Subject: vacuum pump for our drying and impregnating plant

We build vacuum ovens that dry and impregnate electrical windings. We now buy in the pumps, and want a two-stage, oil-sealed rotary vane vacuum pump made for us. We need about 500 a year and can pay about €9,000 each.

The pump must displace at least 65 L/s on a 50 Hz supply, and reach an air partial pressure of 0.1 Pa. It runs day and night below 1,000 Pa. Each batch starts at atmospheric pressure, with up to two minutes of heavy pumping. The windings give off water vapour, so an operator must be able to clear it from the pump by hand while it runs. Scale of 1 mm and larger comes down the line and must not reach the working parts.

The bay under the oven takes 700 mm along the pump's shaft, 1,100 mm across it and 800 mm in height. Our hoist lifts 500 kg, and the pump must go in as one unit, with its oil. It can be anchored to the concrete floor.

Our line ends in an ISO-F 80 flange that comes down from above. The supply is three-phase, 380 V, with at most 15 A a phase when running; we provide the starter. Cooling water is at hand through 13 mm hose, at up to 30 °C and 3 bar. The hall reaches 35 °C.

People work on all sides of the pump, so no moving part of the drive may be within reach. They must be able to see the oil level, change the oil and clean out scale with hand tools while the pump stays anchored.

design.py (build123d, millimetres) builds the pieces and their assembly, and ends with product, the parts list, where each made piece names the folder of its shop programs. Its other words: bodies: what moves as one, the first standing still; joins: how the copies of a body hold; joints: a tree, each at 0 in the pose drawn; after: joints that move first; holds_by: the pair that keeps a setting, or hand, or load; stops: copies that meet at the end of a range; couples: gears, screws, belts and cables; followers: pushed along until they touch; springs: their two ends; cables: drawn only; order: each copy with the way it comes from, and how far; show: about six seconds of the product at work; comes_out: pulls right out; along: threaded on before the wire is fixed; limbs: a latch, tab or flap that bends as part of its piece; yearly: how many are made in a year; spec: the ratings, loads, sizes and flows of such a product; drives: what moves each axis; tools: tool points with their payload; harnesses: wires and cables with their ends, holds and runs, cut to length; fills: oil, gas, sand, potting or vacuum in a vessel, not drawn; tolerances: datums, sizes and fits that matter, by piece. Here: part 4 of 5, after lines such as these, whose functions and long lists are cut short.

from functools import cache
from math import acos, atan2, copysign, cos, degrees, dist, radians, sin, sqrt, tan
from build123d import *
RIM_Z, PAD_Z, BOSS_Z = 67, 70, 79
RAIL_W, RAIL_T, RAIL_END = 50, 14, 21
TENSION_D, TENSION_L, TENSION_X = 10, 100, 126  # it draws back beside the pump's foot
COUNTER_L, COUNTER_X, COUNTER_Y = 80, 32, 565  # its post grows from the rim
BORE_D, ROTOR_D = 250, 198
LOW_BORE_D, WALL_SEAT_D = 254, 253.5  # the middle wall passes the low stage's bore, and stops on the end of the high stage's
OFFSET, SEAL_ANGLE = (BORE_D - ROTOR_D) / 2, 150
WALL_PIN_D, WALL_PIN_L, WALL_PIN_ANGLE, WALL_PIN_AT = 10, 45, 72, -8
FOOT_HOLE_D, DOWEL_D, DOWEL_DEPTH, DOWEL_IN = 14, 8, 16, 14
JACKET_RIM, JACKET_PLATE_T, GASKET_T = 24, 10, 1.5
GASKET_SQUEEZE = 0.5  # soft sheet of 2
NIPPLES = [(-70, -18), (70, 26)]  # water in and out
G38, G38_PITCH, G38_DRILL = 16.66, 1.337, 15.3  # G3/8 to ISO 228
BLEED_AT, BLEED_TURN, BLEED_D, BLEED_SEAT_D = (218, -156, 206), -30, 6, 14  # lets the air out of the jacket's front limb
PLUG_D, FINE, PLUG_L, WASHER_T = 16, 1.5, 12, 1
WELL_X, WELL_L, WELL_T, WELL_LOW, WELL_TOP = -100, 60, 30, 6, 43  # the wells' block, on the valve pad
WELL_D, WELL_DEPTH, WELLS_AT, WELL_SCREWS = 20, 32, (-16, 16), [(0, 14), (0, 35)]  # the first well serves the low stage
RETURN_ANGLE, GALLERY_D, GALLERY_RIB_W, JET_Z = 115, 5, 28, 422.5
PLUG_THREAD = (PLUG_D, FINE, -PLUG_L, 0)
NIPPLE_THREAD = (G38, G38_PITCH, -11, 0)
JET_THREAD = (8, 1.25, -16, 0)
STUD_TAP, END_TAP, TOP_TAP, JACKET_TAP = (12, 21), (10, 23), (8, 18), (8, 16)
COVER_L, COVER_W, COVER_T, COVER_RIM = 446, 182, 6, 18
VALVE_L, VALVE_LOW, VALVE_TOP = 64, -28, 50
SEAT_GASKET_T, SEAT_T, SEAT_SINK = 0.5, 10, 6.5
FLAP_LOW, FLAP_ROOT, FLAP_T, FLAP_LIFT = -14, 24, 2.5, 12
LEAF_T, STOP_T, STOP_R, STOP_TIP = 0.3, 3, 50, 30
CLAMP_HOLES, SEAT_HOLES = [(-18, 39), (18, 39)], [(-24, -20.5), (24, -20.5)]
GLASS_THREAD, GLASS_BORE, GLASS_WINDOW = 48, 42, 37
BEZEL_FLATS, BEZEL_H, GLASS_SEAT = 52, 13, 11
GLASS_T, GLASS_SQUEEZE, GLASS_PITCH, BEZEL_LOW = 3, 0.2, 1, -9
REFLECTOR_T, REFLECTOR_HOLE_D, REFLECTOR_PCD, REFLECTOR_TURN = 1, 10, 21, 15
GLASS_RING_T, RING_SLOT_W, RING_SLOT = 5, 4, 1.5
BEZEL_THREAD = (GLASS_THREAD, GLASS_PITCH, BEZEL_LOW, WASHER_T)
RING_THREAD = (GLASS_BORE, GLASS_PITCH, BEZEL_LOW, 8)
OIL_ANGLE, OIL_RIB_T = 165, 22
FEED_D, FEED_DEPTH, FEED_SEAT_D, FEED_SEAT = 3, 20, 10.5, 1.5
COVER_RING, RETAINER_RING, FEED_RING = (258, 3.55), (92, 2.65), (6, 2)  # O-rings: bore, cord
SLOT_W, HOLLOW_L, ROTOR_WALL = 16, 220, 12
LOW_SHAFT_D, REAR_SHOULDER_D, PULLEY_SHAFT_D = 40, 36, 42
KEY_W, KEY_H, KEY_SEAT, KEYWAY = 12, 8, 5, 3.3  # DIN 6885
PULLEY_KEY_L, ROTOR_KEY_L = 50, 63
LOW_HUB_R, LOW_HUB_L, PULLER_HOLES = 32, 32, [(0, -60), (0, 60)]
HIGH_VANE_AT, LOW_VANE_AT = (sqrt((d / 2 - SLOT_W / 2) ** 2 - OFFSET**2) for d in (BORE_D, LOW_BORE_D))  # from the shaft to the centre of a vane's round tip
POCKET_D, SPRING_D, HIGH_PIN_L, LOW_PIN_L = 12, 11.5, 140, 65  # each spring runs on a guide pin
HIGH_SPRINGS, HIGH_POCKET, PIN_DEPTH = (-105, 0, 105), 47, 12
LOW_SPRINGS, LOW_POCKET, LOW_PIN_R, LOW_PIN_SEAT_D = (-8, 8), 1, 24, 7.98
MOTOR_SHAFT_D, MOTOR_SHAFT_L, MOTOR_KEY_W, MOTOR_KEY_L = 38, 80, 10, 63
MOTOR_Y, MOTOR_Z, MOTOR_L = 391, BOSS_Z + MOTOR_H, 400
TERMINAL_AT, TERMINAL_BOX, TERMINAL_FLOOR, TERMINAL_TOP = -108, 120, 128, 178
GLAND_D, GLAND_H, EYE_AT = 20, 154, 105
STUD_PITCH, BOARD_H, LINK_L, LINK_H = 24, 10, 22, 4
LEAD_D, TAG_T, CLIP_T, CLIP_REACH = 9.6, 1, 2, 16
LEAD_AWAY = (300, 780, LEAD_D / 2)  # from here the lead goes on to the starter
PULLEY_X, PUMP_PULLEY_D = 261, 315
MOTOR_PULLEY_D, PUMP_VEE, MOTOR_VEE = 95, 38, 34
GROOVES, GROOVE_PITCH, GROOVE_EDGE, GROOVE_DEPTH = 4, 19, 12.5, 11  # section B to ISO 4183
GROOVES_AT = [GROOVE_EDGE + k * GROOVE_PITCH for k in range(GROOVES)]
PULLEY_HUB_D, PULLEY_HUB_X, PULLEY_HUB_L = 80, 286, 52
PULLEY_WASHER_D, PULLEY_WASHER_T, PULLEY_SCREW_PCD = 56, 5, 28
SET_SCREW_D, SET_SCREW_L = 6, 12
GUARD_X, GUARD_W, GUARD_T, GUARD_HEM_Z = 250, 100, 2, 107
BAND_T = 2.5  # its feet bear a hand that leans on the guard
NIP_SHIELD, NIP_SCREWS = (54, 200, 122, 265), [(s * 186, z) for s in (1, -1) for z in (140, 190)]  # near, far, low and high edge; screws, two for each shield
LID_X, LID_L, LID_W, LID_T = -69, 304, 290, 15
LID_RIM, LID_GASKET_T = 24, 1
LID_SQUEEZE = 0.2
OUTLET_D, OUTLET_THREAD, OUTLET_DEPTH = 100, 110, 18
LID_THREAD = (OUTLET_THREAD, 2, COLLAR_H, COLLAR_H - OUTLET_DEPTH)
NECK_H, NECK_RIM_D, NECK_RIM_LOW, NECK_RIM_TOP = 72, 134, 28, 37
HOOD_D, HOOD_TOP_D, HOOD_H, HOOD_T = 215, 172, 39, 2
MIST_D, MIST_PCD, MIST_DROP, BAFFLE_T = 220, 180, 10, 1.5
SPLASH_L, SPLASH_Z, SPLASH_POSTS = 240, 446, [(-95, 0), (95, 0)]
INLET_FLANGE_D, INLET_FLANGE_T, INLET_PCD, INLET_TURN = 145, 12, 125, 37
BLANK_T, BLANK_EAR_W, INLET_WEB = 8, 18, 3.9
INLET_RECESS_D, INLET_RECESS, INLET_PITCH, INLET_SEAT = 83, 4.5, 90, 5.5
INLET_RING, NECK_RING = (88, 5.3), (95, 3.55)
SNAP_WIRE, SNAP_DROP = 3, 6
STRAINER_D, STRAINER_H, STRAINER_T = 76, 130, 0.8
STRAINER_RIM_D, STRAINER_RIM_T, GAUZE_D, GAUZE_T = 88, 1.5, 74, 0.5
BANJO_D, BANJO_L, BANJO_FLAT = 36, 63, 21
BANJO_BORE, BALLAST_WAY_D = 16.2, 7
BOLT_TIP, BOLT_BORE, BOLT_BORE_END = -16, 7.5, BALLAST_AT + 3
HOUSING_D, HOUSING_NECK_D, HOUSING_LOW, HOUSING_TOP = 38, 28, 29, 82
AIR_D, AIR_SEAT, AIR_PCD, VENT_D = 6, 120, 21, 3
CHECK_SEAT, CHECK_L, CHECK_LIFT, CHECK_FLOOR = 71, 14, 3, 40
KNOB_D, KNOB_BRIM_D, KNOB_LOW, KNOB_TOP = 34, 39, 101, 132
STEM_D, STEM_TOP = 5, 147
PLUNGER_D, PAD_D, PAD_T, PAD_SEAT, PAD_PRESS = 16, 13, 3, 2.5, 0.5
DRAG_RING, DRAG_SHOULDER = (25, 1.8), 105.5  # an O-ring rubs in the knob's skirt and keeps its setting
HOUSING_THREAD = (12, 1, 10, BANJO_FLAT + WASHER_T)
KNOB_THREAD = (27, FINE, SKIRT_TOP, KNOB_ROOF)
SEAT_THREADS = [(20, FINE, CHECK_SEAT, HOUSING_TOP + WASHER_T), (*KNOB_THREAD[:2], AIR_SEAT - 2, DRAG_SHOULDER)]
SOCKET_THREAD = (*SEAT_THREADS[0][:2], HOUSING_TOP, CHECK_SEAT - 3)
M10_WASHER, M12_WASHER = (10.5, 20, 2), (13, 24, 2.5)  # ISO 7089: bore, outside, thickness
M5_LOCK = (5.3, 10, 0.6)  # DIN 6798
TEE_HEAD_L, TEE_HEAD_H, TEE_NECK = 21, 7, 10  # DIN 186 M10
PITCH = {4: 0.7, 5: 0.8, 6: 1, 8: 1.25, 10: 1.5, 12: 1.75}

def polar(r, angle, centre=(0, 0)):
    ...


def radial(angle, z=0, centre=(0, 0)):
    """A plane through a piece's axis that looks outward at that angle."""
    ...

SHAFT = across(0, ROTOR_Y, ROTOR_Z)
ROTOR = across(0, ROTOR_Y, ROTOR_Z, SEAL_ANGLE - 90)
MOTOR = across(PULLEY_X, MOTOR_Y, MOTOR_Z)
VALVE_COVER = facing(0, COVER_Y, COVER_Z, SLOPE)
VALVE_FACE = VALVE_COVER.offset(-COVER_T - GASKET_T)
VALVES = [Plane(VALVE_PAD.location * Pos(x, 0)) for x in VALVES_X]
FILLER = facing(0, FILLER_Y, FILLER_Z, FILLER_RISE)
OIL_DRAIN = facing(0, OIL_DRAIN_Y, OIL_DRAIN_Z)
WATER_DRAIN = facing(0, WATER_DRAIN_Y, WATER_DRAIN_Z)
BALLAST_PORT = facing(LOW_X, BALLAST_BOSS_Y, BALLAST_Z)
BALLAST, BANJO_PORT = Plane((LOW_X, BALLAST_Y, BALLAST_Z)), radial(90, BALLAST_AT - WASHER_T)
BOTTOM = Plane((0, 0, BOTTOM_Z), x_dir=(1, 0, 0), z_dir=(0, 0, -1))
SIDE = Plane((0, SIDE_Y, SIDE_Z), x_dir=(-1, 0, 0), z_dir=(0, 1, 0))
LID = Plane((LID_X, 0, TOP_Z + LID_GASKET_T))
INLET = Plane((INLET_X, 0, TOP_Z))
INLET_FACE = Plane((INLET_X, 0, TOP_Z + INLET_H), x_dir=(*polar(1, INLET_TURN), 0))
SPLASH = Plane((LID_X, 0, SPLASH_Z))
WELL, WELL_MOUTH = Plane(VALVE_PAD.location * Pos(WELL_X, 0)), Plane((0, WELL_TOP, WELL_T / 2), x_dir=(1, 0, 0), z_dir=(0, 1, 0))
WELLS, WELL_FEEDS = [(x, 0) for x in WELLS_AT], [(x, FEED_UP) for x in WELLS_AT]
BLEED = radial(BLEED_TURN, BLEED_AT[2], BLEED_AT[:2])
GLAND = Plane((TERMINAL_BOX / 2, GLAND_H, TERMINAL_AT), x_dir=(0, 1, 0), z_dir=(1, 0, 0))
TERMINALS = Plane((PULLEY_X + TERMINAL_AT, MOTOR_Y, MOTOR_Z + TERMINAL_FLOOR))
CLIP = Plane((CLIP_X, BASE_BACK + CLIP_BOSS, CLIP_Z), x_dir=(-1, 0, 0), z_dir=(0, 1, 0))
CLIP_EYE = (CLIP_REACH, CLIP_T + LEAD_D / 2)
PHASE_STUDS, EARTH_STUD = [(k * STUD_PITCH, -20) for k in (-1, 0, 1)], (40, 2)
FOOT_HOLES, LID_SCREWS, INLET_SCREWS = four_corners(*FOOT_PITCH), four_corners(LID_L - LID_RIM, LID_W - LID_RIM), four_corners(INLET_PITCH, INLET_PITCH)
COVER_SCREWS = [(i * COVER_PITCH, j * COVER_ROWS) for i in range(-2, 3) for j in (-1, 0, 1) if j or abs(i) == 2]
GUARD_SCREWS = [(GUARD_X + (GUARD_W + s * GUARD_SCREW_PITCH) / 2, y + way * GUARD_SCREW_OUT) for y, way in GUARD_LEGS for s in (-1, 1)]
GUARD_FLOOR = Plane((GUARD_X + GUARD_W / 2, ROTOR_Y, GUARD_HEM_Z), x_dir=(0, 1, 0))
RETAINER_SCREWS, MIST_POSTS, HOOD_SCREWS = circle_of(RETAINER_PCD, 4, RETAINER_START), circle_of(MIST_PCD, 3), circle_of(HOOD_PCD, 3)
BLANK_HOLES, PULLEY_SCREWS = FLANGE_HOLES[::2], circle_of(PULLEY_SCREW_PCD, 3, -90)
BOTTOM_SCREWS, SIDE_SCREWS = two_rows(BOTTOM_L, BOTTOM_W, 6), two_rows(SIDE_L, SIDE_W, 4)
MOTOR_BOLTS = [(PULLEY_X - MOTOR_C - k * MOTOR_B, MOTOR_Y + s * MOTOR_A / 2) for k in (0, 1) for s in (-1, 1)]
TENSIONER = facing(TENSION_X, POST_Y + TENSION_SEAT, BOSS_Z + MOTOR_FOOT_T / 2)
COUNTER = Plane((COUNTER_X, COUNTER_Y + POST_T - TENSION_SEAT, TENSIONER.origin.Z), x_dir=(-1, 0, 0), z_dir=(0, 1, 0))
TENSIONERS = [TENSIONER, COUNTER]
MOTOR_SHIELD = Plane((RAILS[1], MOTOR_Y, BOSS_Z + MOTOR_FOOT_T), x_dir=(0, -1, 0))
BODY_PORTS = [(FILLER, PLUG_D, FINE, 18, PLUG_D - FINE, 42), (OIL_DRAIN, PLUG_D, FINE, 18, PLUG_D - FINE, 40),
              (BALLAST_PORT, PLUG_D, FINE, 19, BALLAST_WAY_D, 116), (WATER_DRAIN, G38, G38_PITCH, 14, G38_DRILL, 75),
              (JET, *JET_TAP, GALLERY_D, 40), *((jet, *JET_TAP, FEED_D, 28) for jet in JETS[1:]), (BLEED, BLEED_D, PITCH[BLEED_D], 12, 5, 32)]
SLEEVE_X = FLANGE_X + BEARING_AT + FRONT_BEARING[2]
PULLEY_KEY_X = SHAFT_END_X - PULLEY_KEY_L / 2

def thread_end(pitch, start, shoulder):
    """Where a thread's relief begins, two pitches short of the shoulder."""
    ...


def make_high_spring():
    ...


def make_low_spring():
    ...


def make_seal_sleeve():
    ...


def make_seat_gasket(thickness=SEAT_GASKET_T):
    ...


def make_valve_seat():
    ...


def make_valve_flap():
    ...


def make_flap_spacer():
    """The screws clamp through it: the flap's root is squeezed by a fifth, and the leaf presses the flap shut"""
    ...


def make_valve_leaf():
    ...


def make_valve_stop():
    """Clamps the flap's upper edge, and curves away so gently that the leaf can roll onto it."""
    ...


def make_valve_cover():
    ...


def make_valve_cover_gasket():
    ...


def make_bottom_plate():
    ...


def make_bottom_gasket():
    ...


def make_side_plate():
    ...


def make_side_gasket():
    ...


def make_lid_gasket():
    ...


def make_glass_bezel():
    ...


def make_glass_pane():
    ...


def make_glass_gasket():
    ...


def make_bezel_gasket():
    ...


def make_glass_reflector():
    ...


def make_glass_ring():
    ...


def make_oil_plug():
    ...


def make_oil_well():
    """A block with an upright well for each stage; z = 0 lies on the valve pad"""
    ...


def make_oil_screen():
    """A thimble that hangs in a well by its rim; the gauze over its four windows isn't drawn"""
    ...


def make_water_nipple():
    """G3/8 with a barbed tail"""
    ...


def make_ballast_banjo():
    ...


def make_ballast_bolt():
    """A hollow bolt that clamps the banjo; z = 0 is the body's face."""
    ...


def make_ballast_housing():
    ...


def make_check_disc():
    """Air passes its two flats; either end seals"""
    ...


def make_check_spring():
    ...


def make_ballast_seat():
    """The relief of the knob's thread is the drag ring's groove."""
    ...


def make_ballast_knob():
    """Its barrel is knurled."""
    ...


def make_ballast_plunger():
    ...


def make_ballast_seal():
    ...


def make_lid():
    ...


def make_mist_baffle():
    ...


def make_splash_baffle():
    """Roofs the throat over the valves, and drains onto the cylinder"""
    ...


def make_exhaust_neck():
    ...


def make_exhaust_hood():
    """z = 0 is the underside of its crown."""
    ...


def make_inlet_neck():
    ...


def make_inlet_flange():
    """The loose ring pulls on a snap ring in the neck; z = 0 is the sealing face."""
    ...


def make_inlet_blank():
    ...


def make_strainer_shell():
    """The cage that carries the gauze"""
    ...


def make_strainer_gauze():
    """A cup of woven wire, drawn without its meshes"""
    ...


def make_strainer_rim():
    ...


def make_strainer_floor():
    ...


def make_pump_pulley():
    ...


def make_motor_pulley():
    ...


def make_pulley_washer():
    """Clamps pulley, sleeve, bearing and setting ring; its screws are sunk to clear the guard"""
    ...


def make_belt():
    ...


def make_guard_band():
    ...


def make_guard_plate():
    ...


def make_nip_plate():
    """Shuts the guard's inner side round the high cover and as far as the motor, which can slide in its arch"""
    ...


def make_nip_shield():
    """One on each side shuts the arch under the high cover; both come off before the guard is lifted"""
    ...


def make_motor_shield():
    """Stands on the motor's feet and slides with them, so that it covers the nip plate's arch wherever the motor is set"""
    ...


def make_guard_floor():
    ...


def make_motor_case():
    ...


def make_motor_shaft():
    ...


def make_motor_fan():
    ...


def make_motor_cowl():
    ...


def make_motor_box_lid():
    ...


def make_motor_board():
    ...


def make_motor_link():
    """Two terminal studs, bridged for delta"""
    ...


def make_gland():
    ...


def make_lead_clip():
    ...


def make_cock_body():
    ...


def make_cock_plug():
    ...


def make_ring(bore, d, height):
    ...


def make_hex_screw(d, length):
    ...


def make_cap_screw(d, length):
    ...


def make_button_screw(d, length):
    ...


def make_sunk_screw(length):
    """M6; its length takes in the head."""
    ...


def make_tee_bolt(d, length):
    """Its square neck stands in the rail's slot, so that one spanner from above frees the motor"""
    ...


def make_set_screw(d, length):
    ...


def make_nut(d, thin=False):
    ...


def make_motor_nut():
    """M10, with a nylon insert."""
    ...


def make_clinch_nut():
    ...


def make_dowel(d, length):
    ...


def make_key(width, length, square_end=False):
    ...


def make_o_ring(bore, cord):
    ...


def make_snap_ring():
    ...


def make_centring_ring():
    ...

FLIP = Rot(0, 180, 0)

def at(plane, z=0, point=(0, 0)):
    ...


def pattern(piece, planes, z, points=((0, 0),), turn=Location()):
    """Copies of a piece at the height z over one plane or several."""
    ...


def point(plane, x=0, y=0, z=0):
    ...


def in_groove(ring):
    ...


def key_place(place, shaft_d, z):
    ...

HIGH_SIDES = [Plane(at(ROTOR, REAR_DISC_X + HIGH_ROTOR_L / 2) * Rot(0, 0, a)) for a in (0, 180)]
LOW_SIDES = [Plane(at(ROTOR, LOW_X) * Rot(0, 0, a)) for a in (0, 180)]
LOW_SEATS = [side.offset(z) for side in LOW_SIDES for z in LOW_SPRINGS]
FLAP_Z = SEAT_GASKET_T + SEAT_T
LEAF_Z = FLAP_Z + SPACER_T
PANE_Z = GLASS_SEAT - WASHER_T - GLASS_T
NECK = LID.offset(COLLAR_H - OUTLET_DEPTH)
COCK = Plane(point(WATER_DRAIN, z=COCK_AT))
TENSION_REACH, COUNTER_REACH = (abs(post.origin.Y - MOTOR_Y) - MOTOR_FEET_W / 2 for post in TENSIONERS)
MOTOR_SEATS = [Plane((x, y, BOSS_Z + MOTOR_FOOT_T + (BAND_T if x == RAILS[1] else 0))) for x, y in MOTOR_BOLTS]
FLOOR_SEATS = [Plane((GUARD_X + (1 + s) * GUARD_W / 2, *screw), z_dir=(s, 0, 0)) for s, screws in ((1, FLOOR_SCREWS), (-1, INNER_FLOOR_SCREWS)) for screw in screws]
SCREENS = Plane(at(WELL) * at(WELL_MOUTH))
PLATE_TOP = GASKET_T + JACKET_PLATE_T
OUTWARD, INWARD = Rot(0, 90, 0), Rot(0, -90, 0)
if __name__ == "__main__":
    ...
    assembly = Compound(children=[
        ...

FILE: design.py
        *pattern(make_high_spring(), [HIGH_SIDES[0].offset(z) for z in HIGH_SPRINGS], 0, [(HIGH_VANE_AT - HIGH_POCKET, 0)], INWARD),  # High spring
        *pattern(make_dowel(DOWEL_D, HIGH_PIN_L), [HIGH_SIDES[k % 2].offset(z) for k, z in enumerate(HIGH_SPRINGS)], 0, [(HIGH_VANE_AT - HIGH_POCKET + PIN_DEPTH, 0)], INWARD),  # Guide pin
        *pattern(make_low_spring(), LOW_SEATS, 0, [(LOW_HUB_R, 0)], OUTWARD),  # Low spring
        *pattern(make_dowel(DOWEL_D, LOW_PIN_L), LOW_SEATS, 0, [(LOW_PIN_R, 0)], OUTWARD),  # Low guide pin
        at(ROTOR, SLEEVE_X) * make_seal_sleeve(),  # Seal sleeve-1

        *pattern(make_seat_gasket(), VALVES, 0),  # Seat gasket
        *pattern(make_valve_seat(), VALVES, SEAT_GASKET_T),  # Valve seat
        *pattern(make_cap_screw(6, 16), VALVES, FLAP_Z - SEAT_SINK, SEAT_HOLES),  # Seat screw
        *pattern(make_valve_flap(), VALVES, FLAP_Z),  # Valve flap
        *pattern(make_flap_spacer(), VALVES, FLAP_Z, CLAMP_HOLES),  # Flap spacer
        *pattern(make_valve_leaf(), VALVES, LEAF_Z),  # Valve leaf
        *pattern(make_valve_stop(), VALVES, LEAF_Z + LEAF_T),  # Valve stop
        *pattern(make_cap_screw(6, 30), VALVES, LEAF_Z + LEAF_T + STOP_T, CLAMP_HOLES),  # Flap screw
        *pattern(make_o_ring(*FEED_RING), WELL, -FEED_SEAT / 2, WELL_FEEDS),  # Feed O-ring

        at(WELL) * make_oil_well(),  # Oil well-1
        *pattern(make_oil_screen(), SCREENS, 0, WELLS),  # Oil screen
        *pattern(make_cap_screw(6, 40), WELL, WELL_T, WELL_SCREWS),  # Well screw
        at(VALVE_FACE, -GASKET_SQUEEZE / 2) * make_valve_cover_gasket(),  # Valve cover gasket-1
        at(VALVE_COVER, -COVER_T) * make_valve_cover(),  # Valve cover-1
        *pattern(make_hex_screw(6, 20), VALVE_COVER, 0, COVER_SCREWS),  # Valve cover screw
        at(VALVE_COVER, -GLASS_SQUEEZE / 2) * make_bezel_gasket(),  # Bezel gasket-1
        at(VALVE_COVER) * make_glass_bezel(),  # Glass bezel-1
        *pattern(make_glass_gasket(), [VALVE_COVER.offset(z) for z in (GLASS_SEAT, PANE_Z)], -WASHER_T - GLASS_SQUEEZE / 2),  # Glass gasket
        at(VALVE_COVER, PANE_Z) * make_glass_pane(),  # Glass pane-1
        at(VALVE_COVER, PANE_Z - WASHER_T - REFLECTOR_T) * make_glass_reflector(),  # Glass reflector-1
        at(VALVE_COVER, PANE_Z - WASHER_T - REFLECTOR_T - GLASS_RING_T) * make_glass_ring(),  # Glass ring-1
        *pattern(make_ring(16.2, 24, WASHER_T), [FILLER, OIL_DRAIN, BALLAST_PORT, BALLAST_PORT.offset(BANJO_L + WASHER_T)], 0),  # Sealing washer
        *pattern(make_oil_plug(), [FILLER, OIL_DRAIN], WASHER_T),  # Oil plug

        at(BOTTOM, -GASKET_SQUEEZE / 2) * make_bottom_gasket(),  # Bottom gasket-1
        at(BOTTOM, GASKET_T) * make_bottom_plate(),  # Bottom plate-1
        *pattern(make_hex_screw(8, 25), BOTTOM, PLATE_TOP, BOTTOM_SCREWS),  # Bottom screw
        at(SIDE, -GASKET_SQUEEZE / 2) * make_side_gasket(),  # Side gasket-1
        at(SIDE, GASKET_T) * make_side_plate(),  # Side plate-1
        *pattern(make_hex_screw(8, 25), SIDE, PLATE_TOP, SIDE_SCREWS),  # Side screw
        *pattern(make_ring(17, 22, WASHER_T), SIDE, PLATE_TOP, NIPPLES),  # Nipple washer
        *pattern(make_water_nipple(), SIDE, PLATE_TOP + WASHER_T, NIPPLES),  # Water nipple
        at(WATER_DRAIN) * make_cock_body(),  # Cock body-1
        at(COCK) * make_cock_plug(),  # Cock plug-1
        at(BLEED) * make_ring(6.2, 10, WASHER_T),  # Bleed washer-1
        at(BLEED, WASHER_T) * make_cap_screw(BLEED_D, 10),  # Bleed screw-1

        at(BALLAST_PORT, WASHER_T) * make_ballast_banjo(),  # Ballast banjo-1
        at(BALLAST_PORT) * make_ballast_bolt(),  # Ballast bolt-1
        at(BALLAST, BANJO_FLAT) * make_ring(12.2, 18, WASHER_T),  # Housing washer-1
        at(BALLAST) * make_ballast_housing(),  # Ballast housing-1
        at(BALLAST, CHECK_FLOOR) * make_check_spring(),  # Check spring-1
        at(BALLAST, CHECK_SEAT - CHECK_L) * make_check_disc(),  # Check disc-1
        at(BALLAST, HOUSING_TOP) * make_ring(20.2, 26, WASHER_T),  # Seat washer-1
        at(BALLAST) * make_ballast_seat(),  # Ballast seat-1
        at(BALLAST, DRAG_SHOULDER + FINE) * make_o_ring(*DRAG_RING),  # Drag O-ring-1
        at(BALLAST) * make_ballast_knob(),  # Ballast knob-1
        at(BALLAST) * make_ballast_plunger(),  # Ballast plunger-1
        at(BALLAST, AIR_SEAT + PAD_SEAT - PAD_T) * make_ballast_seal(),  # Ballast seal-1
        at(BALLAST, KNOB_TOP) * make_nut(5),  # Plunger nut-1

        at(SPLASH) * make_splash_baffle(),  # Splash baffle-1
        *pattern(make_hex_screw(6, 12), SPLASH, BAFFLE_T, SPLASH_POSTS),  # Baffle screw
        at(LID, -LID_GASKET_T - LID_SQUEEZE / 2) * make_lid_gasket(),  # Lid gasket-1
        at(LID) * make_lid(),  # Lid-1
        *pattern(make_hex_screw(8, 30), LID, LID_T, LID_SCREWS),  # Lid screw
        at(LID, -MIST_DROP - BAFFLE_T) * make_mist_baffle(),  # Mist baffle-1
        *pattern(make_hex_screw(6, 12), LID, -MIST_DROP - BAFFLE_T, MIST_POSTS, FLIP),  # Baffle screw
        at(NECK) * make_exhaust_neck(),  # Exhaust neck-1
        at(NECK, NECK_H) * make_exhaust_hood(),  # Exhaust hood-1
        *pattern(make_button_screw(6, 10), NECK, NECK_H + HOOD_T, HOOD_SCREWS),  # Hood screw

        at(INLET, -STRAINER_RIM_T) * make_strainer_rim(),  # Strainer rim-1
        at(INLET, -STRAINER_RIM_T - STRAINER_H) * make_strainer_shell(),  # Strainer shell-1
        at(INLET, -STRAINER_RIM_T - STRAINER_H) * make_strainer_gauze(),  # Strainer gauze-1
        at(INLET, -STRAINER_RIM_T - STRAINER_H - STRAINER_T) * make_strainer_floor(),  # Strainer floor-1
        at(INLET, in_groove(NECK_RING)) * make_o_ring(*NECK_RING),  # Neck O-ring-1
        at(INLET) * make_inlet_neck(),  # Inlet neck-1
        *pattern(make_cap_screw(8, 20), INLET, INLET_SEAT, INLET_SCREWS),  # Neck screw
        at(INLET_FACE) * make_inlet_flange(),  # Inlet flange-1
        at(INLET_FACE, -SNAP_DROP) * make_snap_ring(),  # Snap ring-1
        at(INLET_FACE, INLET_WEB / 2) * make_centring_ring(),  # Centring ring-1
        at(INLET_FACE, INLET_WEB / 2) * make_o_ring(*INLET_RING),  # Inlet O-ring-1
        at(INLET_FACE, INLET_WEB) * make_inlet_blank(),  # Inlet blank-1
        *pattern(make_hex_screw(8, 40), INLET_FACE, INLET_WEB + BLANK_T, BLANK_HOLES),  # Inlet bolt
        *pattern(make_nut(8), INLET_FACE, -INLET_FLANGE_T, BLANK_HOLES, FLIP),  # Inlet nut

        at(MOTOR) * make_motor_case(),  # Motor case-1
        at(MOTOR) * make_motor_shaft(),  # Motor shaft-1
        at(MOTOR, -MOTOR_L) * make_motor_fan(),  # Motor fan-1
        at(MOTOR, -MOTOR_L) * make_motor_cowl(),  # Motor cowl-1
        Pos(point(MOTOR, 0, TERMINAL_TOP, TERMINAL_AT)) * make_motor_box_lid(),  # Motor box lid-1
        at(TERMINALS) * make_motor_board(),  # Motor terminal board-1
        *pattern(make_motor_link(), TERMINALS, BOARD_H, PHASE_STUDS),  # Motor terminal
        *pattern(make_nut(5), TERMINALS, BOARD_H + LINK_H + TAG_T, PHASE_STUDS),  # Terminal nut
        at(TERMINALS, BOARD_H + TAG_T, EARTH_STUD) * make_ring(*M5_LOCK),  # Earth lock washer-1
        at(TERMINALS, BOARD_H + TAG_T + M5_LOCK[2], EARTH_STUD) * make_cap_screw(5, 10),  # Earth screw-1
        at(MOTOR) * at(GLAND) * make_gland(),  # Cable gland-1
        at(CLIP) * make_lead_clip(),  # Lead clip-1
        at(CLIP, CLIP_T) * make_hex_screw(6, 12),  # Clip screw-1
        *pattern(make_tee_bolt(10, 50), Plane.XY, BOSS_Z - RAIL_T, MOTOR_BOLTS, FLIP),  # Motor bolt
        at(MOTOR_SHIELD) * make_motor_shield(),  # Motor shield-1
        *pattern(make_ring(*M10_WASHER), MOTOR_SEATS, 0),  # Motor washer
        *pattern(make_motor_nut(), MOTOR_SEATS, M10_WASHER[2]),  # Motor nut
        at(TENSIONER, TENSION_L - TENSION_REACH) * make_hex_screw(TENSION_D, TENSION_L),  # Tension screw-1
        at(COUNTER, COUNTER_L - COUNTER_REACH) * make_hex_screw(TENSION_D, COUNTER_L),  # Counter screw-1
        *pattern(make_nut(TENSION_D, thin=True), TENSIONERS, 0),  # Tension lock nut
        key_place(at(MOTOR), MOTOR_SHAFT_D, MOTOR_SHAFT_L / 2) * make_key(MOTOR_KEY_W, MOTOR_KEY_L),  # Motor key-1
        at(MOTOR) * make_motor_pulley(),  # Motor pulley-1
        at(MOTOR) * at(radial(90, GROOVES_AT[1]), MOTOR_SHAFT_D / 2 + KEY_H - KEY_SEAT + SET_SCREW_L) * make_set_screw(SET_SCREW_D, SET_SCREW_L),  # Pulley set screw-1
        key_place(at(ROTOR), PULLEY_SHAFT_D, PULLEY_KEY_X) * make_key(KEY_W, PULLEY_KEY_L, square_end=True),  # Pulley key-1
        at(ROTOR, PULLEY_X) * make_pump_pulley(),  # Pump pulley-1
        at(ROTOR, PULLEY_HUB_X + PULLEY_HUB_L) * make_pulley_washer(),  # Pulley washer-1
        *pattern(make_sunk_screw(16), ROTOR, PULLEY_HUB_X + PULLEY_HUB_L + PULLEY_WASHER_T, PULLEY_SCREWS),  # Pulley screw
        *pattern(make_belt(), [SHAFT.offset(PULLEY_X + z) for z in GROOVES_AT], 0),  # Belt
        Pos(GUARD_X, 0, 0) * make_guard_band(),  # Guard band-1
        at(Plane.YZ, GUARD_X + GUARD_W - GUARD_T) * make_guard_plate(),  # Guard plate-1
        at(Plane.YZ, GUARD_X) * make_nip_plate(),  # Nip plate-1
        *pattern(make_clinch_nut(), Plane.YZ, GUARD_X + GUARD_T, NIP_SCREWS),  # Nip shield nut
        at(Plane.YZ, GUARD_X - GUARD_T) * make_nip_shield(),  # Nip shield-1
        at(Plane.YZ, GUARD_X) * FLIP * make_nip_shield(),  # Nip shield-2
        *pattern(make_button_screw(5, 8), Plane.YZ, GUARD_X - GUARD_T, NIP_SCREWS, FLIP),  # Nip shield screw
        *pattern(make_button_screw(8, 16), Plane.XY, PAD_Z + BAND_T, GUARD_SCREWS),  # Guard screw
        at(GUARD_FLOOR) * make_guard_floor(),  # Guard floor-1
        *pattern(make_clinch_nut(), FLOOR_SEATS, -2 * GUARD_T, turn=FLIP),  # Guard floor nut
        *pattern(make_button_screw(5, 8), FLOOR_SEATS, 0),  # Guard floor screw
    ])


# The product

BLUE, GREEN, IRON, STEEL, BEARING_STEEL = "#0c66a0 paint", "#7fb8b0 paint", "cast iron", "mild steel S235", "bearing steel 100Cr6"
MOTOR_NAME = "three-phase induction motor 132S-4 B3, 380 V 5.5 kW 1440 rpm, IP55"
FRONT_BEARING_NAME = "double-row angular contact ball bearing 3209, 45x85x30.2"
UP, DOWN, FRONT, BACK, DRIVE_END, LOW_END = [0, 0, 1], [0, 0, -1], [0, -1, 0], [0, 1, 0], [1, 0, 0], [-1, 0, 0]
OFF_SLOPE, INTO_SLOPE = list(VALVE_COVER.z_dir), list(-VALVE_COVER.z_dir)


def made(name, material, finish=None, **more):
    return {name: {"folder": name.lower().replace(" ", "_"), "material": material, "finish": finish or material, **more}}


def bought(name, what, **more):
    return {name: {"bought": what, **more}}


def thread(male, d, pitch, z0, z1, on=Plane.XY):
    return {"male": male, "d": d, "pitch": pitch, "from": point(on, z=z0), "to": point(on, z=z1)}


def relieved(male, d, pitch, start, shoulder):
    return thread(male, d, pitch, start, thread_end(pitch, start, shoulder))


def copies(name, last, first=1):
    return [f"{name}-{k}" for k in range(first, last + 1)]


def put(what, way=None, travel=40, **more):
    return {"put": [what] if isinstance(what, str) else what, **({"from": list(way), "travel": travel} if way else {}), **more}


def group(name, *steps):
    return {"group": name, "steps": list(steps)}


SLOT_WAY, KEY_WAY = ROTOR.x_dir, ROTOR.y_dir
STAGES = [("High", HIGH_SIDES, BORE_D, HIGH_VANE_AT), ("Low", LOW_SIDES, LOW_BORE_D, LOW_VANE_AT)]
VANES = [(f"{stage.lower()} vane {k}", f"{stage} vane-{k}", side, [(d - SLOT_W) / 2 + s * (OFFSET + 0.5) - tip for s in (-1, 1)])
         for stage, sides, d, tip in STAGES for k, side in enumerate(sides, 1)]
OIL_WAY, RETURN_WAY, PIN_WAY = ([0, *polar(1, angle)] for angle in (OIL_ANGLE, RETURN_ANGLE, WALL_PIN_ANGLE))
FLAPS = [f"{part} {k + 1}" for k in range(len(VALVES)) for part in ("flap", "leaf")]
GLAND_AT = Plane(at(MOTOR) * at(GLAND))
PHASES, AMPS = [("L1", "u", "brown"), ("L2", "v", "black"), ("L3", "w", "grey")], 11.6
MOTOR_RPM, MOTOR_NM, BELT_PULL = 1440, 36.5, 1500
QUARTER_TURN = round(90 * PUMP_PULLEY_D / MOTOR_PULLEY_D)  # of the rotor, in degrees of the motor

product = {
    "name": "Two-stage rotary vane vacuum pump, 70 L/s",
    "yearly": 500,
    "pieces": {
        **made("Base", IRON, BLUE, threads=[thread(False, 12, PITCH[12], PAD_Z, PAD_Z - STUD_TAP[1], Plane((*hole, 0))) for hole in FOOT_HOLES]),
        **made("Body", IRON, BLUE, threads=[thread(False, d, pitch, 0, -depth, face) for face, d, pitch, depth, *_ in BODY_PORTS]),
        **made("Name plate", "aluminium 5052-H32", "white paint"),
        **made("Middle wall", IRON),
        **made("Low cover", IRON, BLUE),
        **made("High cover", IRON, BLUE),
        **made("Throttle ring", "bronze CuSn12", "bronze"),
        **made("Oil jet", "brass C360", "brass", threads=[relieved(True, *JET_THREAD)]),
        **made("Oil well", IRON),
        **made("Setting ring", STEEL, "steel"),
        **made("Seal retainer", IRON, BLUE),
        **made("Rotor half", IRON),
        **made("Drive journal", "steel C45", "steel"),
        **made("Rear journal", "steel C45", "steel"),
        **made("Low rotor", IRON),
        **made("High vane", IRON),
        **made("Low vane", IRON),
        **made("High spring", "spring steel"),
        **made("Low spring", "spring steel"),
        **made("Seal sleeve", "steel C45", "steel"),
        **made("Seat gasket", "card"),  # hard oil-proof gasket paper
        **made("Valve seat", IRON),
        **made("Valve flap", "rubber FKM", "black rubber"),
        **made("Flap spacer", "steel DC01", "steel"),
        **made("Valve leaf", "spring steel", flexible=True),
        **made("Valve stop", STEEL, "steel"),
        **made("Valve cover gasket", "rubber NBR", "black rubber"),
        **made("Valve cover", STEEL, BLUE, threads=[thread(False, GLASS_THREAD, GLASS_PITCH, 0, COVER_T)]),
        **made("Bezel gasket", "rubber NBR", "black rubber"),
        **made("Glass bezel", "brass C360", "nickel", threads=[relieved(True, *BEZEL_THREAD), relieved(False, *RING_THREAD)]),
        **made("Glass gasket", "rubber NBR", "black rubber"),
        **made("Glass reflector", "aluminium 5052-H32", "aluminium"),
        **made("Glass ring", "brass C360", "brass", threads=[thread(True, GLASS_BORE, GLASS_PITCH, 0, GLASS_RING_T)]),
        **made("Oil plug", "free-cutting steel 11SMnPb30", BLUE, threads=[relieved(True, *PLUG_THREAD)]),
        **made("Bottom gasket", "rubber EPDM", "black rubber"),
        **made("Bottom plate", STEEL, BLUE),
        **made("Side gasket", "rubber EPDM", "black rubber"),
        **made("Side plate", STEEL, BLUE, threads=[thread(False, G38, G38_PITCH, 0, JACKET_PLATE_T, Plane((*p, 0))) for p in NIPPLES]),
        **made("Water nipple", "brass C360", "brass", threads=[relieved(True, *NIPPLE_THREAD)]),
        **made("Ballast banjo", IRON, BLUE, threads=[thread(False, *HOUSING_THREAD[:2], BANJO_FLAT, BANJO_BORE / 2, BANJO_PORT)]),
        **made("Ballast bolt", "free-cutting steel 11SMnPb30", BLUE, threads=[thread(True, PLUG_D, FINE, 3, BOLT_TIP)]),
        **made("Ballast housing", "free-cutting steel 11SMnPb30", BLUE, threads=[relieved(True, *HOUSING_THREAD), relieved(False, *SOCKET_THREAD)]),
        **made("Check spring", "stainless steel 304"),
        **made("Check disc", "acetal (POM)", "white plastic"),
        **made("Ballast seat", "brass C360", "nickel", threads=[relieved(True, *sizes) for sizes in SEAT_THREADS]),
        **made("Ballast knob", "brass C360", "nickel", threads=[relieved(False, *KNOB_THREAD)]),
        **made("Ballast plunger", "brass C360", "nickel", threads=[thread(True, STEM_D, PITCH[STEM_D], STEM_TOP, KNOB_TOP - 2)]),
        **made("Ballast seal", "rubber NBR", "black rubber"),
        **made("Splash baffle", "steel DC01", "steel"),
        **made("Mist baffle", "steel DC01", "steel"),
        **made("Lid gasket", "cork", "black rubber"),  # nitrile-bonded cork, which four screws can squeeze
        **made("Lid", IRON, BLUE, threads=[relieved(False, *LID_THREAD)]),
        **made("Exhaust neck", IRON, "#24414e paint", threads=[thread(True, OUTLET_THREAD, 2, 0, OUTLET_DEPTH + 2)]),
        **made("Exhaust hood", "steel DC01", BLUE),
        **made("Strainer rim", "stainless steel 304"),
        **made("Strainer shell", "stainless steel 304"),
        **made("Strainer floor", "stainless steel 304"),
        **made("Inlet neck", IRON, BLUE),
        **made("Inlet flange", STEEL, BLUE),
        **made("Inlet blank", STEEL, BLUE),
        **made("Motor pulley", IRON, "#26292b paint"),
        **made("Pump pulley", IRON, "#26292b paint"),
        **made("Pulley washer", STEEL, "zinc steel"),
        **made("Guard band", "steel DC01", BLUE),
        **made("Guard plate", "steel DC01", BLUE),
        **made("Nip plate", "steel DC01", BLUE),
        **made("Nip shield", "steel DC01", BLUE),
        **made("Motor shield", "steel DC01", BLUE),
        **made("Guard floor", "steel DC01", BLUE),
        **bought("Motor case", MOTOR_NAME, finish=GREEN, material=IRON, grams=56000, threads=[thread(False, GLAND_D, FINE, 0, -6, GLAND), thread(False, 5, PITCH[5], 0, -11, Plane((EARTH_STUD[1], TERMINAL_FLOOR + BOARD_H, TERMINAL_AT + EARTH_STUD[0]), z_dir=BACK))]),
        **bought("Motor shaft", MOTOR_NAME, finish="steel", material="steel C45", grams=5000),
        **bought("Motor fan", MOTOR_NAME, finish="white plastic", material="PP", grams=300),
        **bought("Motor cowl", MOTOR_NAME, finish=GREEN, material="steel DC01", grams=900),
        **bought("Motor box lid", MOTOR_NAME, finish=GREEN, material=IRON, grams=500),
        **bought("Motor terminal board", MOTOR_NAME, finish="black plastic", material="bakelite", grams=45),
        **bought("Motor terminal", MOTOR_NAME, finish="brass", material="brass C360", grams=16, threads=[thread(True, 5, PITCH[5], LINK_H, LINK_H + 9)]),
        **bought("Terminal nut", "ISO4032 M5", finish="brass"),
        **bought("Earth lock washer", "serrated lock washer DIN 6798 A 5.3", finish="zinc steel", material="spring steel", grams=0.25),
        **bought("Earth screw", "ISO4762 M5x10"),
        **bought("Cable gland", "cable gland M20x1.5 for 6 to 12", finish="black plastic", material="PA6", grams=11, threads=[thread(True, GLAND_D, FINE, 0, -8)]),
        **bought("Lead clip", "cushioned P-clip 10", finish="black rubber", material="steel DC01", grams=8),
        **bought("Clip screw", "ISO4017 M6x12"),
        **bought("Belt", "cogged V-belt BX58, datum length 1516", finish="black rubber", material="rubber CR", grams=270),  # drawn without its cogs
        **bought("Cock body", "drain cock G3/8 with hose spout", finish=BLUE, material="brass CW617N", grams=110, threads=[thread(True, G38, G38_PITCH, 2, -11)]),
        **bought("Cock plug", "drain cock G3/8 with hose spout", finish=BLUE, material="brass CW617N", grams=30),
        **bought("Glass pane", "sight glass disc 40 x 3", finish="clear", material="glass", grams=9),
        **bought("Strainer gauze", "wire mesh filter cup 74 x 130, openings 0.5, wire 0.25", finish="stainless steel 304", material="stainless steel 304", grams=37),
        **bought("Oil screen", "thimble filter 20 x 28, stainless gauze with openings of 0.15", finish="stainless steel 304", material="stainless steel 304", grams=12),
        **bought("Core plug", "cup core plug 45 x 8, plain steel", finish="steel", material="steel DC01", grams=28),
        **bought("Front bearing outer", FRONT_BEARING_NAME, finish="steel", material=BEARING_STEEL, grams=430),
        **bought("Front bearing inner", FRONT_BEARING_NAME, finish="steel", material=BEARING_STEEL, grams=200),
        **bought("Rear bearing outer", "cylindrical roller bearing NU 206: outer ring with rollers", finish="steel", material=BEARING_STEEL, grams=155),
        **bought("Rear bearing inner", "cylindrical roller bearing NU 206: its loose inner ring", finish="steel", material=BEARING_STEEL, grams=50),
        **bought("Lip seal", "radial shaft seal BABSL 55x72x7 NBR, pressure type, 5 bar at 500 rpm", finish="black rubber", material="rubber NBR", grams=25),
        **bought("Cover O-ring", "ORING 258x3.55", material="rubber NBR"),
        **bought("Feed O-ring", "ORING 6x2", material="rubber NBR"),
        **bought("Retainer O-ring", "ORING 92x2.65", material="rubber NBR"),
        **bought("Neck O-ring", "ORING 95x3.55", material="rubber NBR"),
        **bought("Inlet O-ring", "ORING 88x5.3", material="rubber NBR"),
        **bought("Drag O-ring", "ORING 25x1.8", material="rubber NBR"),
        **bought("Centring ring", "ISO80 centring ring", finish="aluminium", material="aluminium 6061-T6", grams=15),
        **bought("Snap ring", "round wire snap ring 102 x 3", finish="steel", material="spring steel", grams=18, flexible=True),
        **bought("Sealing washer", "copper sealing washer 16x24x1", finish="copper", material="copper", grams=2),
        **bought("Nipple washer", "copper sealing washer 17x22x1", finish="copper", material="copper", grams=1.4),
        **bought("Housing washer", "copper sealing washer 12x18x1", finish="copper", material="copper", grams=1.2),
        **bought("Seat washer", "copper sealing washer 20x26x1", finish="copper", material="copper", grams=2),
        **bought("Jet washer", "copper sealing washer 8x12x1", finish="copper", material="copper", grams=0.5),
        **bought("Bleed washer", "copper sealing washer 6x10x1", finish="copper", material="copper", grams=0.4),
        **bought("Rotor key", "parallel key DIN 6885 A 12x8x63", finish="steel", material="steel C45", grams=46),
        **bought("Pulley key", "parallel key DIN 6885 AB 12x8x50", finish="steel", material="steel C45", grams=37),
        **bought("Motor key", "parallel key DIN 6885 A 10x8x63", finish="steel", material="steel C45", grams=38),
        **bought("Foot stud", "ROD M12x55", finish="blackened steel"),
        **bought("Foot washer", "ISO7089 M12"),
        **bought("Foot nut", "ISO4032 M12"),
        **bought("Corner bolt", "ISO4017 M12x80", finish="blackened steel"),  # stands in an anchor hole, and holds nothing of the pump
        **bought("Corner washer", "ISO7089 M12"),
        **bought("Corner nut", "ISO4035 M12", finish=BLUE),
        **bought("Wall pin", "ISO2338 10x45"),
        **bought("Feed plug", "ISO4026 M6x6", finish=BLUE),
        **bought("Cover bolt", "ISO4017 M10x40", finish=BLUE),
        **bought("Cover dowel", "ISO2338 8x40", finish=BLUE),
        **bought("Retainer screw", "ISO4762 M8x25"),
        **bought("Rotor lock washer", "ribbed lock washer S 10, 10.5x16x1", finish="blackened steel", material="spring steel", grams=0.9),
        **bought("Rotor screw", "ISO4762 M10x25", finish="blackened steel"),
        **bought("Rotor dowel", "ISO2338 8x30"),
        **bought("Guide pin", "ISO2338 8x140"),
        **bought("Low guide pin", "ISO2338 8x65"),
        **bought("Seat screw", "ISO4762 M6x16", finish="blackened steel"),
        **bought("Flap screw", "ISO4762 M6x30", finish="blackened steel"),
        **bought("Well screw", "ISO4762 M6x40", finish="blackened steel"),
        **bought("Valve cover screw", "ISO4017 M6x20", finish=BLUE),
        **bought("Bottom screw", "ISO4017 M8x25", finish=BLUE),
        **bought("Side screw", "ISO4017 M8x25", finish=BLUE),
        **bought("Bleed screw", "ISO4762 M6x10", finish="stainless steel 304", material="stainless steel 304"),
        **bought("Plunger nut", "ISO4032 M5"),
        **bought("Baffle screw", "ISO4017 M6x12"),
        **bought("Lid screw", "ISO4017 M8x30", finish=BLUE),
        **bought("Hood screw", "ISO7380 M6x10", finish=BLUE),
        **bought("Neck screw", "ISO4762 M8x20"),
        **bought("Inlet bolt", "ISO4017 M8x40", finish=BLUE),
        **bought("Inlet nut", "ISO4032 M8", finish=BLUE),
        **bought("Motor bolt", "T-head bolt with square neck DIN 186 B M10x50, 8.8", finish="zinc steel", material="steel C45", grams=40, threads=[thread(True, 10, PITCH[10], -TEE_NECK - 3, -50)]),
        **bought("Motor washer", "ISO7089 M10"),
        **bought("Motor nut", "ISO7040 M10"),
        **bought("Tension screw", "ISO4017 M10x100"),
        **bought("Counter screw", "ISO4017 M10x80"),
        **bought("Tension lock nut", "ISO4035 M10"),
        **bought("Pulley set screw", "ISO4026 M6x12"),
        **bought("Pulley screw", "ISO10642 M6x16"),
        **bought("Guard screw", "ISO7380 M8x16", finish=BLUE),
        **bought("Nip shield nut", "CLINCH M5"),
        **bought("Nip shield screw", "ISO7380 M5x8", finish=BLUE),
        **bought("Guard floor nut", "CLINCH M5"),
        **bought("Guard floor screw", "ISO7380 M5x8", finish=BLUE),
    },
    "bodies": {
        "frame": ["Base-1", "Body-1"],
        "motor shaft": ["Motor shaft-1", "Motor fan-1", "Motor key-1", "Motor pulley-1", "Pulley set screw-1"],
        "rotor": [*copies("Rotor half", 2), *copies("Core plug", 4), "Drive journal-1", "Rear journal-1", *copies("Rotor lock washer", 12), *copies("Rotor screw", 12), *copies("Rotor dowel", 8),
                  "Low rotor-1", *copies("Low guide pin", 4), "Rotor key-1", "Setting ring-1", "Front bearing inner-1", "Rear bearing inner-1", "Seal sleeve-1",
                  "Pulley key-1", "Pump pulley-1", "Pulley washer-1", *copies("Pulley screw", 3)],
        "high vane 1": ["High vane-1", "Guide pin-1", "Guide pin-3", *copies("High spring", 3)],
        "high vane 2": ["High vane-2", "Guide pin-2"],
        "low vane 1": ["Low vane-1", *copies("Low spring", 2)],
        "low vane 2": ["Low vane-2", *copies("Low spring", 4, 3)],
        "ballast knob": ["Ballast knob-1", "Ballast plunger-1", "Ballast seal-1", "Plunger nut-1"],
        "check disc": ["Check disc-1"],
        "cock plug": ["Cock plug-1"],
    },
    # Screws and nuts without a lock of their own get thread locker; feed plugs, core plugs, rotor dowels, wall pin, oil jets and cock are set in sealant
    "joins": [
        ["Middle wall-1", "Body-1", "press"],  # shrunk in: from dry ice it has 0.2 of play
        ["Wall pin-1", "Body-1", "press"],
        ["Name plate-1", "Body-1", "glue"],
        *[[dowel, "Body-1", "press"] for dowel in copies("Cover dowel", 4)],
        *[[screen, "Oil well-1", "press"] for screen in copies("Oil screen", 2)],
        *[[plug, f"Rotor half-{1 + k // 2}", "press"] for k, plug in enumerate(copies("Core plug", 4))],
        ["Throttle ring-1", "Low cover-1", "press"],
        ["Lip seal-1", "High cover-1", "press"],
        ["Lip seal-2", "Seal retainer-1", "press"],
        ["Lip seal-3", "Middle wall-1", "press"],
        ["Front bearing inner-1", "Drive journal-1", "press"],
        ["Seal sleeve-1", "Drive journal-1", "press"],  # a light fit on sealant, which the pulley's screws clamp
        ["Pump pulley-1", "Drive journal-1", "press"],
        ["Rear bearing inner-1", "Rear journal-1", "press"],
        *[[dowel, "Drive journal-1", "press"] for dowel in copies("Rotor dowel", 4)],
        *[[dowel, "Rear journal-1", "press"] for dowel in copies("Rotor dowel", 8, 5)],
        *[[pin, f"High vane-{1 + k % 2}", "press"] for k, pin in enumerate(copies("Guide pin", 3))],
        *[[pin, "Low rotor-1", "press"] for pin in copies("Low guide pin", 4)],
        ["Ballast seal-1", "Ballast plunger-1", "press"],
        ["Snap ring-1", "Inlet neck-1", "snap"],
        ["Strainer shell-1", "Strainer rim-1", "weld"],  # TIG
        ["Strainer shell-1", "Strainer floor-1", "weld"],
        ["Guard plate-1", "Guard band-1", "weld"],  # MIG stitches
        ["Nip plate-1", "Guard band-1", "weld"],
        *[[nut, "Nip plate-1", "press"] for nut in copies("Nip shield nut", 4)],
        *[[nut, "Guard floor-1", "press"] for nut in copies("Guard floor nut", len(FLOOR_SEATS))],
    ],

    # Dowel holes are left under size in covers and journals, and reamed through both pieces once these are set and screwed up
    "tolerances": {"together": [["Body", "Low cover"], ["Body", "High cover"], ["Rotor half", "Drive journal"], ["Rotor half", "Rear journal"]]},
    "joints": [
        {"name": "motor", "type": "hinge", "on": "frame", "moves": "motor shaft", "at": point(MOTOR, z=-100), "axis": LOW_END},
        {"name": "rotor", "type": "hinge", "on": "frame", "moves": "rotor", "at": point(SHAFT), "axis": LOW_END},
        *[{"name": name, "type": "slide", "on": "rotor", "moves": name, "at": point(side, ROTOR_D / 2 - 20), "axis": list(side.x_dir), "range": stroke} for name, _, side, stroke in VANES],
        {"name": "ballast", "type": "screw", "on": "frame", "moves": "ballast knob", "at": point(BALLAST, z=KNOB_LOW), "axis": UP, "pitch": FINE, "range": [0, 2340], "comes_out": True,
         "holds_by": ["Drag O-ring-1", "Ballast knob-1"]},  # two turns open it
        {"name": "ballast check", "type": "slide", "on": "frame", "moves": "check disc", "at": point(BALLAST, z=CHECK_SEAT - CHECK_L / 2), "axis": DOWN, "range": [0, CHECK_LIFT]},
        {"name": "drain cock", "type": "hinge", "on": "frame", "moves": "cock plug", "at": point(COCK), "axis": UP, "holds_by": ["Cock plug-1", "Cock body-1"]},
    ],
    "stops": [
        {"joint": "ballast", "at": 0, "between": ["Ballast seal-1", "Ballast seat-1"]},
        {"joint": "ballast check", "at": 0, "between": ["Check disc-1", "Ballast seat-1"]},
        {"joint": "ballast check", "at": CHECK_LIFT, "between": ["Check disc-1", "Ballast housing-1"]},
    ],
    "couples": [{"follows": "rotor", "drive": "motor", "between": ["Pump pulley-1", "Motor pulley-1"], "belt": belt} for belt in copies("Belt", GROOVES)],
    "followers": [{"joint": name, "between": [copy, "Body-1"], "toward": 1} for name, copy, *_ in VANES],
    "limbs": [{"name": f"{part} {k}", "of": f"Valve {part}-{k}", "box": [[-VALVE_L, VALVE_LOW, -1], [VALVE_L, FLAP_ROOT, FLAP_T + 1]], "at": point(valve, 0, FLAP_ROOT, LEAF_Z), "axis": LOW_END, "range": [0, FLAP_LIFT]}
              for k, valve in enumerate(VALVES, 1) for part in ("flap", "leaf")],
    "springs": [
        *[{"copy": f"High spring-{k}", "from": ["high vane 1", point(HIGH_SIDES[0], HIGH_VANE_AT - HIGH_POCKET, 0, z)], "to": ["high vane 2", point(HIGH_SIDES[1], HIGH_VANE_AT - HIGH_POCKET, 0, z)]} for k, z in enumerate(HIGH_SPRINGS, 1)],
        *[{"copy": f"Low spring-{k + 1}", "from": ["rotor", point(seat, LOW_HUB_R)], "to": [f"low vane {1 + k // len(LOW_SPRINGS)}", point(seat, LOW_VANE_AT - LOW_POCKET)]} for k, seat in enumerate(LOW_SEATS)],
        {"copy": "Check spring-1", "from": ["frame", point(BALLAST, z=CHECK_FLOOR)], "to": ["check disc", point(BALLAST, z=CHECK_SEAT - CHECK_L)]},
    ],
    "drives": [{"joint": "motor", "by": ["Motor case-1", "Motor shaft-1"], "rated": MOTOR_NM, "peak": 2.2 * MOTOR_NM, "speed": 6 * MOTOR_RPM, "brake": False}],
    "tools": [{"on": "Inlet neck-1", "at": point(INLET_FACE), "payload_kg": 25}],  # the line, and its solenoid valve that shuts it and vents the pump when the motor stops
    "fills": [{"in": "Body-1", "of": "mineral oil", "litres": 4.2}],  # at rest it stands in the upper half of the sight glass
    # Supply: 3 x 380 V, 50 Hz, wired fast to a starter that stands apart, on the wall at hand height: lockable isolator, fuses of 25 A,
    # a contactor that stays out after a power cut, a thermal relay set to 11.6 A, and start, stop and emergency stop buttons.
    # The only load is the motor, in delta, on a lead of 4 x 2.5 mm2. Its frame has an earth screw, and earths base and pump through their bare rails and pads.
    "harnesses": [{
        "name": "Motor lead", "after": "Clip screw-1",
        "ends": {
            **{end: {"on": f"Motor terminal-{k + 1}", "by": "ring M5", "at": point(TERMINALS, *PHASE_STUDS[k], BOARD_H + LINK_H), "out": BACK, "row": UP} for k, (_, end, _) in enumerate(PHASES)},
            "pe": {"on": "Motor case-1", "by": "ring M5", "at": point(TERMINALS, *EARTH_STUD, BOARD_H), "out": [-0.6, 0.8, 0], "row": UP},
            "jacket": {"by": "strip", "at": point(GLAND_AT, z=-12), "along": BACK},
            "starter": {"by": "open", "at": list(LEAD_AWAY), "out": FRONT},  # the lead is 5 m long, and drawn as far as it lies by the pump
        },
        "holds": {
            "gland": {"by": "Cable gland-1", "at": point(GLAND_AT, z=9), "along": BACK},
            "clip": {"by": "Lead clip-1", "at": point(CLIP, 0, *CLIP_EYE), "along": DRIVE_END},
        },
        "runs": [*[{"via": [end, length, "jacket"], "cover": "sleeve"} for end, length in (("u", 66), ("v", 60), ("w", 66))], ["pe", 72, "jacket"],
                 ["jacket", 21, "gland", 430, point(GLAND_AT, -90, 0, 115), point(GLAND_AT, -250, 0, 140), "clip", 230, "starter"]],
        "wires": [*[[net, f"{end}.1", f"jacket.{k}", f"2.5 mm2 {colour}", AMPS] for k, (net, end, colour) in enumerate(PHASES, 1)], ["PE", "pe.1", "jacket.4", "2.5 mm2 green-yellow"]],
        "cables": [{"kind": "4x2.5 rubber cable", "d": LEAD_D, "from": "jacket", "to": "starter", "cores": [*[[net, str(k), str(k), colour, AMPS] for k, (net, _, colour) in enumerate(PHASES, 1)], ["PE", "4", "4", "green-yellow", 0]]}],
    }],
    "order": [
        group("first vane", put("High vane-1"), put(["Guide pin-1", "Guide pin-3"], -SLOT_WAY, 60)),
        group("second vane", put("High vane-2"), put("Guide pin-2", SLOT_WAY, 60)),
        group("first half", put("Rotor half-1"), put(copies("Core plug", 2), -KEY_WAY)),  # each half is leak-tested once it is plugged
        group("second half", put("Rotor half-2"), put(copies("Core plug", 4, 3), KEY_WAY)),
        group("high rotor",
              put("Drive journal-1"), put(["@first half", "@second half"], LOW_END), put(copies("Rotor lock washer", 6), DRIVE_END), put(copies("Rotor screw", 6), DRIVE_END),
              put("Rear journal-1", LOW_END), put(copies("Rotor lock washer", 12, 7), LOW_END), put(copies("Rotor screw", 12, 7), LOW_END),
              put(copies("Rotor dowel", 4), DRIVE_END), put(copies("Rotor dowel", 8, 5), LOW_END),
              # Screwed up on a gauge of the slot's width and dowelled, the rotor is ground as one piece; its vanes go in from the rim
              put("@first vane", SLOT_WAY, 180), put(copies("High spring", 3), -SLOT_WAY, 180), put("@second vane", -SLOT_WAY, 180)),
        group("low rotor",
              put("Low rotor-1"), put(copies("Low guide pin", 2), SLOT_WAY, 90), put(copies("Low guide pin", 4, 3), -SLOT_WAY, 90),
              put(copies("Low spring", 2), SLOT_WAY, 90), put("Low vane-1", SLOT_WAY, 90), put(copies("Low spring", 4, 3), -SLOT_WAY, 90), put("Low vane-2", -SLOT_WAY, 90)),
        group("high cover",
              put("High cover-1"), put("Feed plug-2", OIL_WAY), put("Feed plug-3", RETURN_WAY), put("Lip seal-1", DRIVE_END), put("Cover O-ring-2", LOW_END)),
        group("retainer", put("Seal retainer-1"), put(["Lip seal-2", "Retainer O-ring-1"], LOW_END)),
        group("low cover",
              put("Low cover-1"), put("Feed plug-1", OIL_WAY), put("Rear bearing outer-1", DRIVE_END, 50), put(["Throttle ring-1", "Cover O-ring-1"], DRIVE_END)),
        group("sight glass",
              put("Glass bezel-1"), *[put(copy, INTO_SLOPE) for copy in ("Glass gasket-1", "Glass pane-1", "Glass gasket-2", "Glass reflector-1", "Glass ring-1", "Bezel gasket-1")]),
        group("oil well", put("Oil well-1"), put(copies("Oil screen", 2), SCREENS.z_dir)),
        group("lid", put("Lid-1"), put("Mist baffle-1", DOWN), put(copies("Baffle screw", 5, 3), DOWN)),
        group("strainer", put("Strainer shell-1"), put("Strainer floor-1", DOWN), put("Strainer gauze-1", UP, 150), put("Strainer rim-1", UP)),
        group("knob", put("Ballast plunger-1"), put("Ballast seal-1", DOWN), put("Ballast knob-1", UP, 60), put("Plunger nut-1", UP)),
        group("nip plate", put("Nip plate-1"), put(copies("Nip shield nut", 4), DRIVE_END)),
        group("guard", put("Guard band-1"), put("Guard plate-1", DRIVE_END), put("@nip plate", LOW_END)),
        group("guard floor", put("Guard floor-1"), put(copies("Guard floor nut", 4), LOW_END), put(copies("Guard floor nut", 7, 5), DRIVE_END)),
        group("pump",
              put("Body-1"),
              put("Bottom gasket-1", DOWN), put("Bottom plate-1", DOWN), put(copies("Bottom screw", len(BOTTOM_SCREWS)), DOWN),
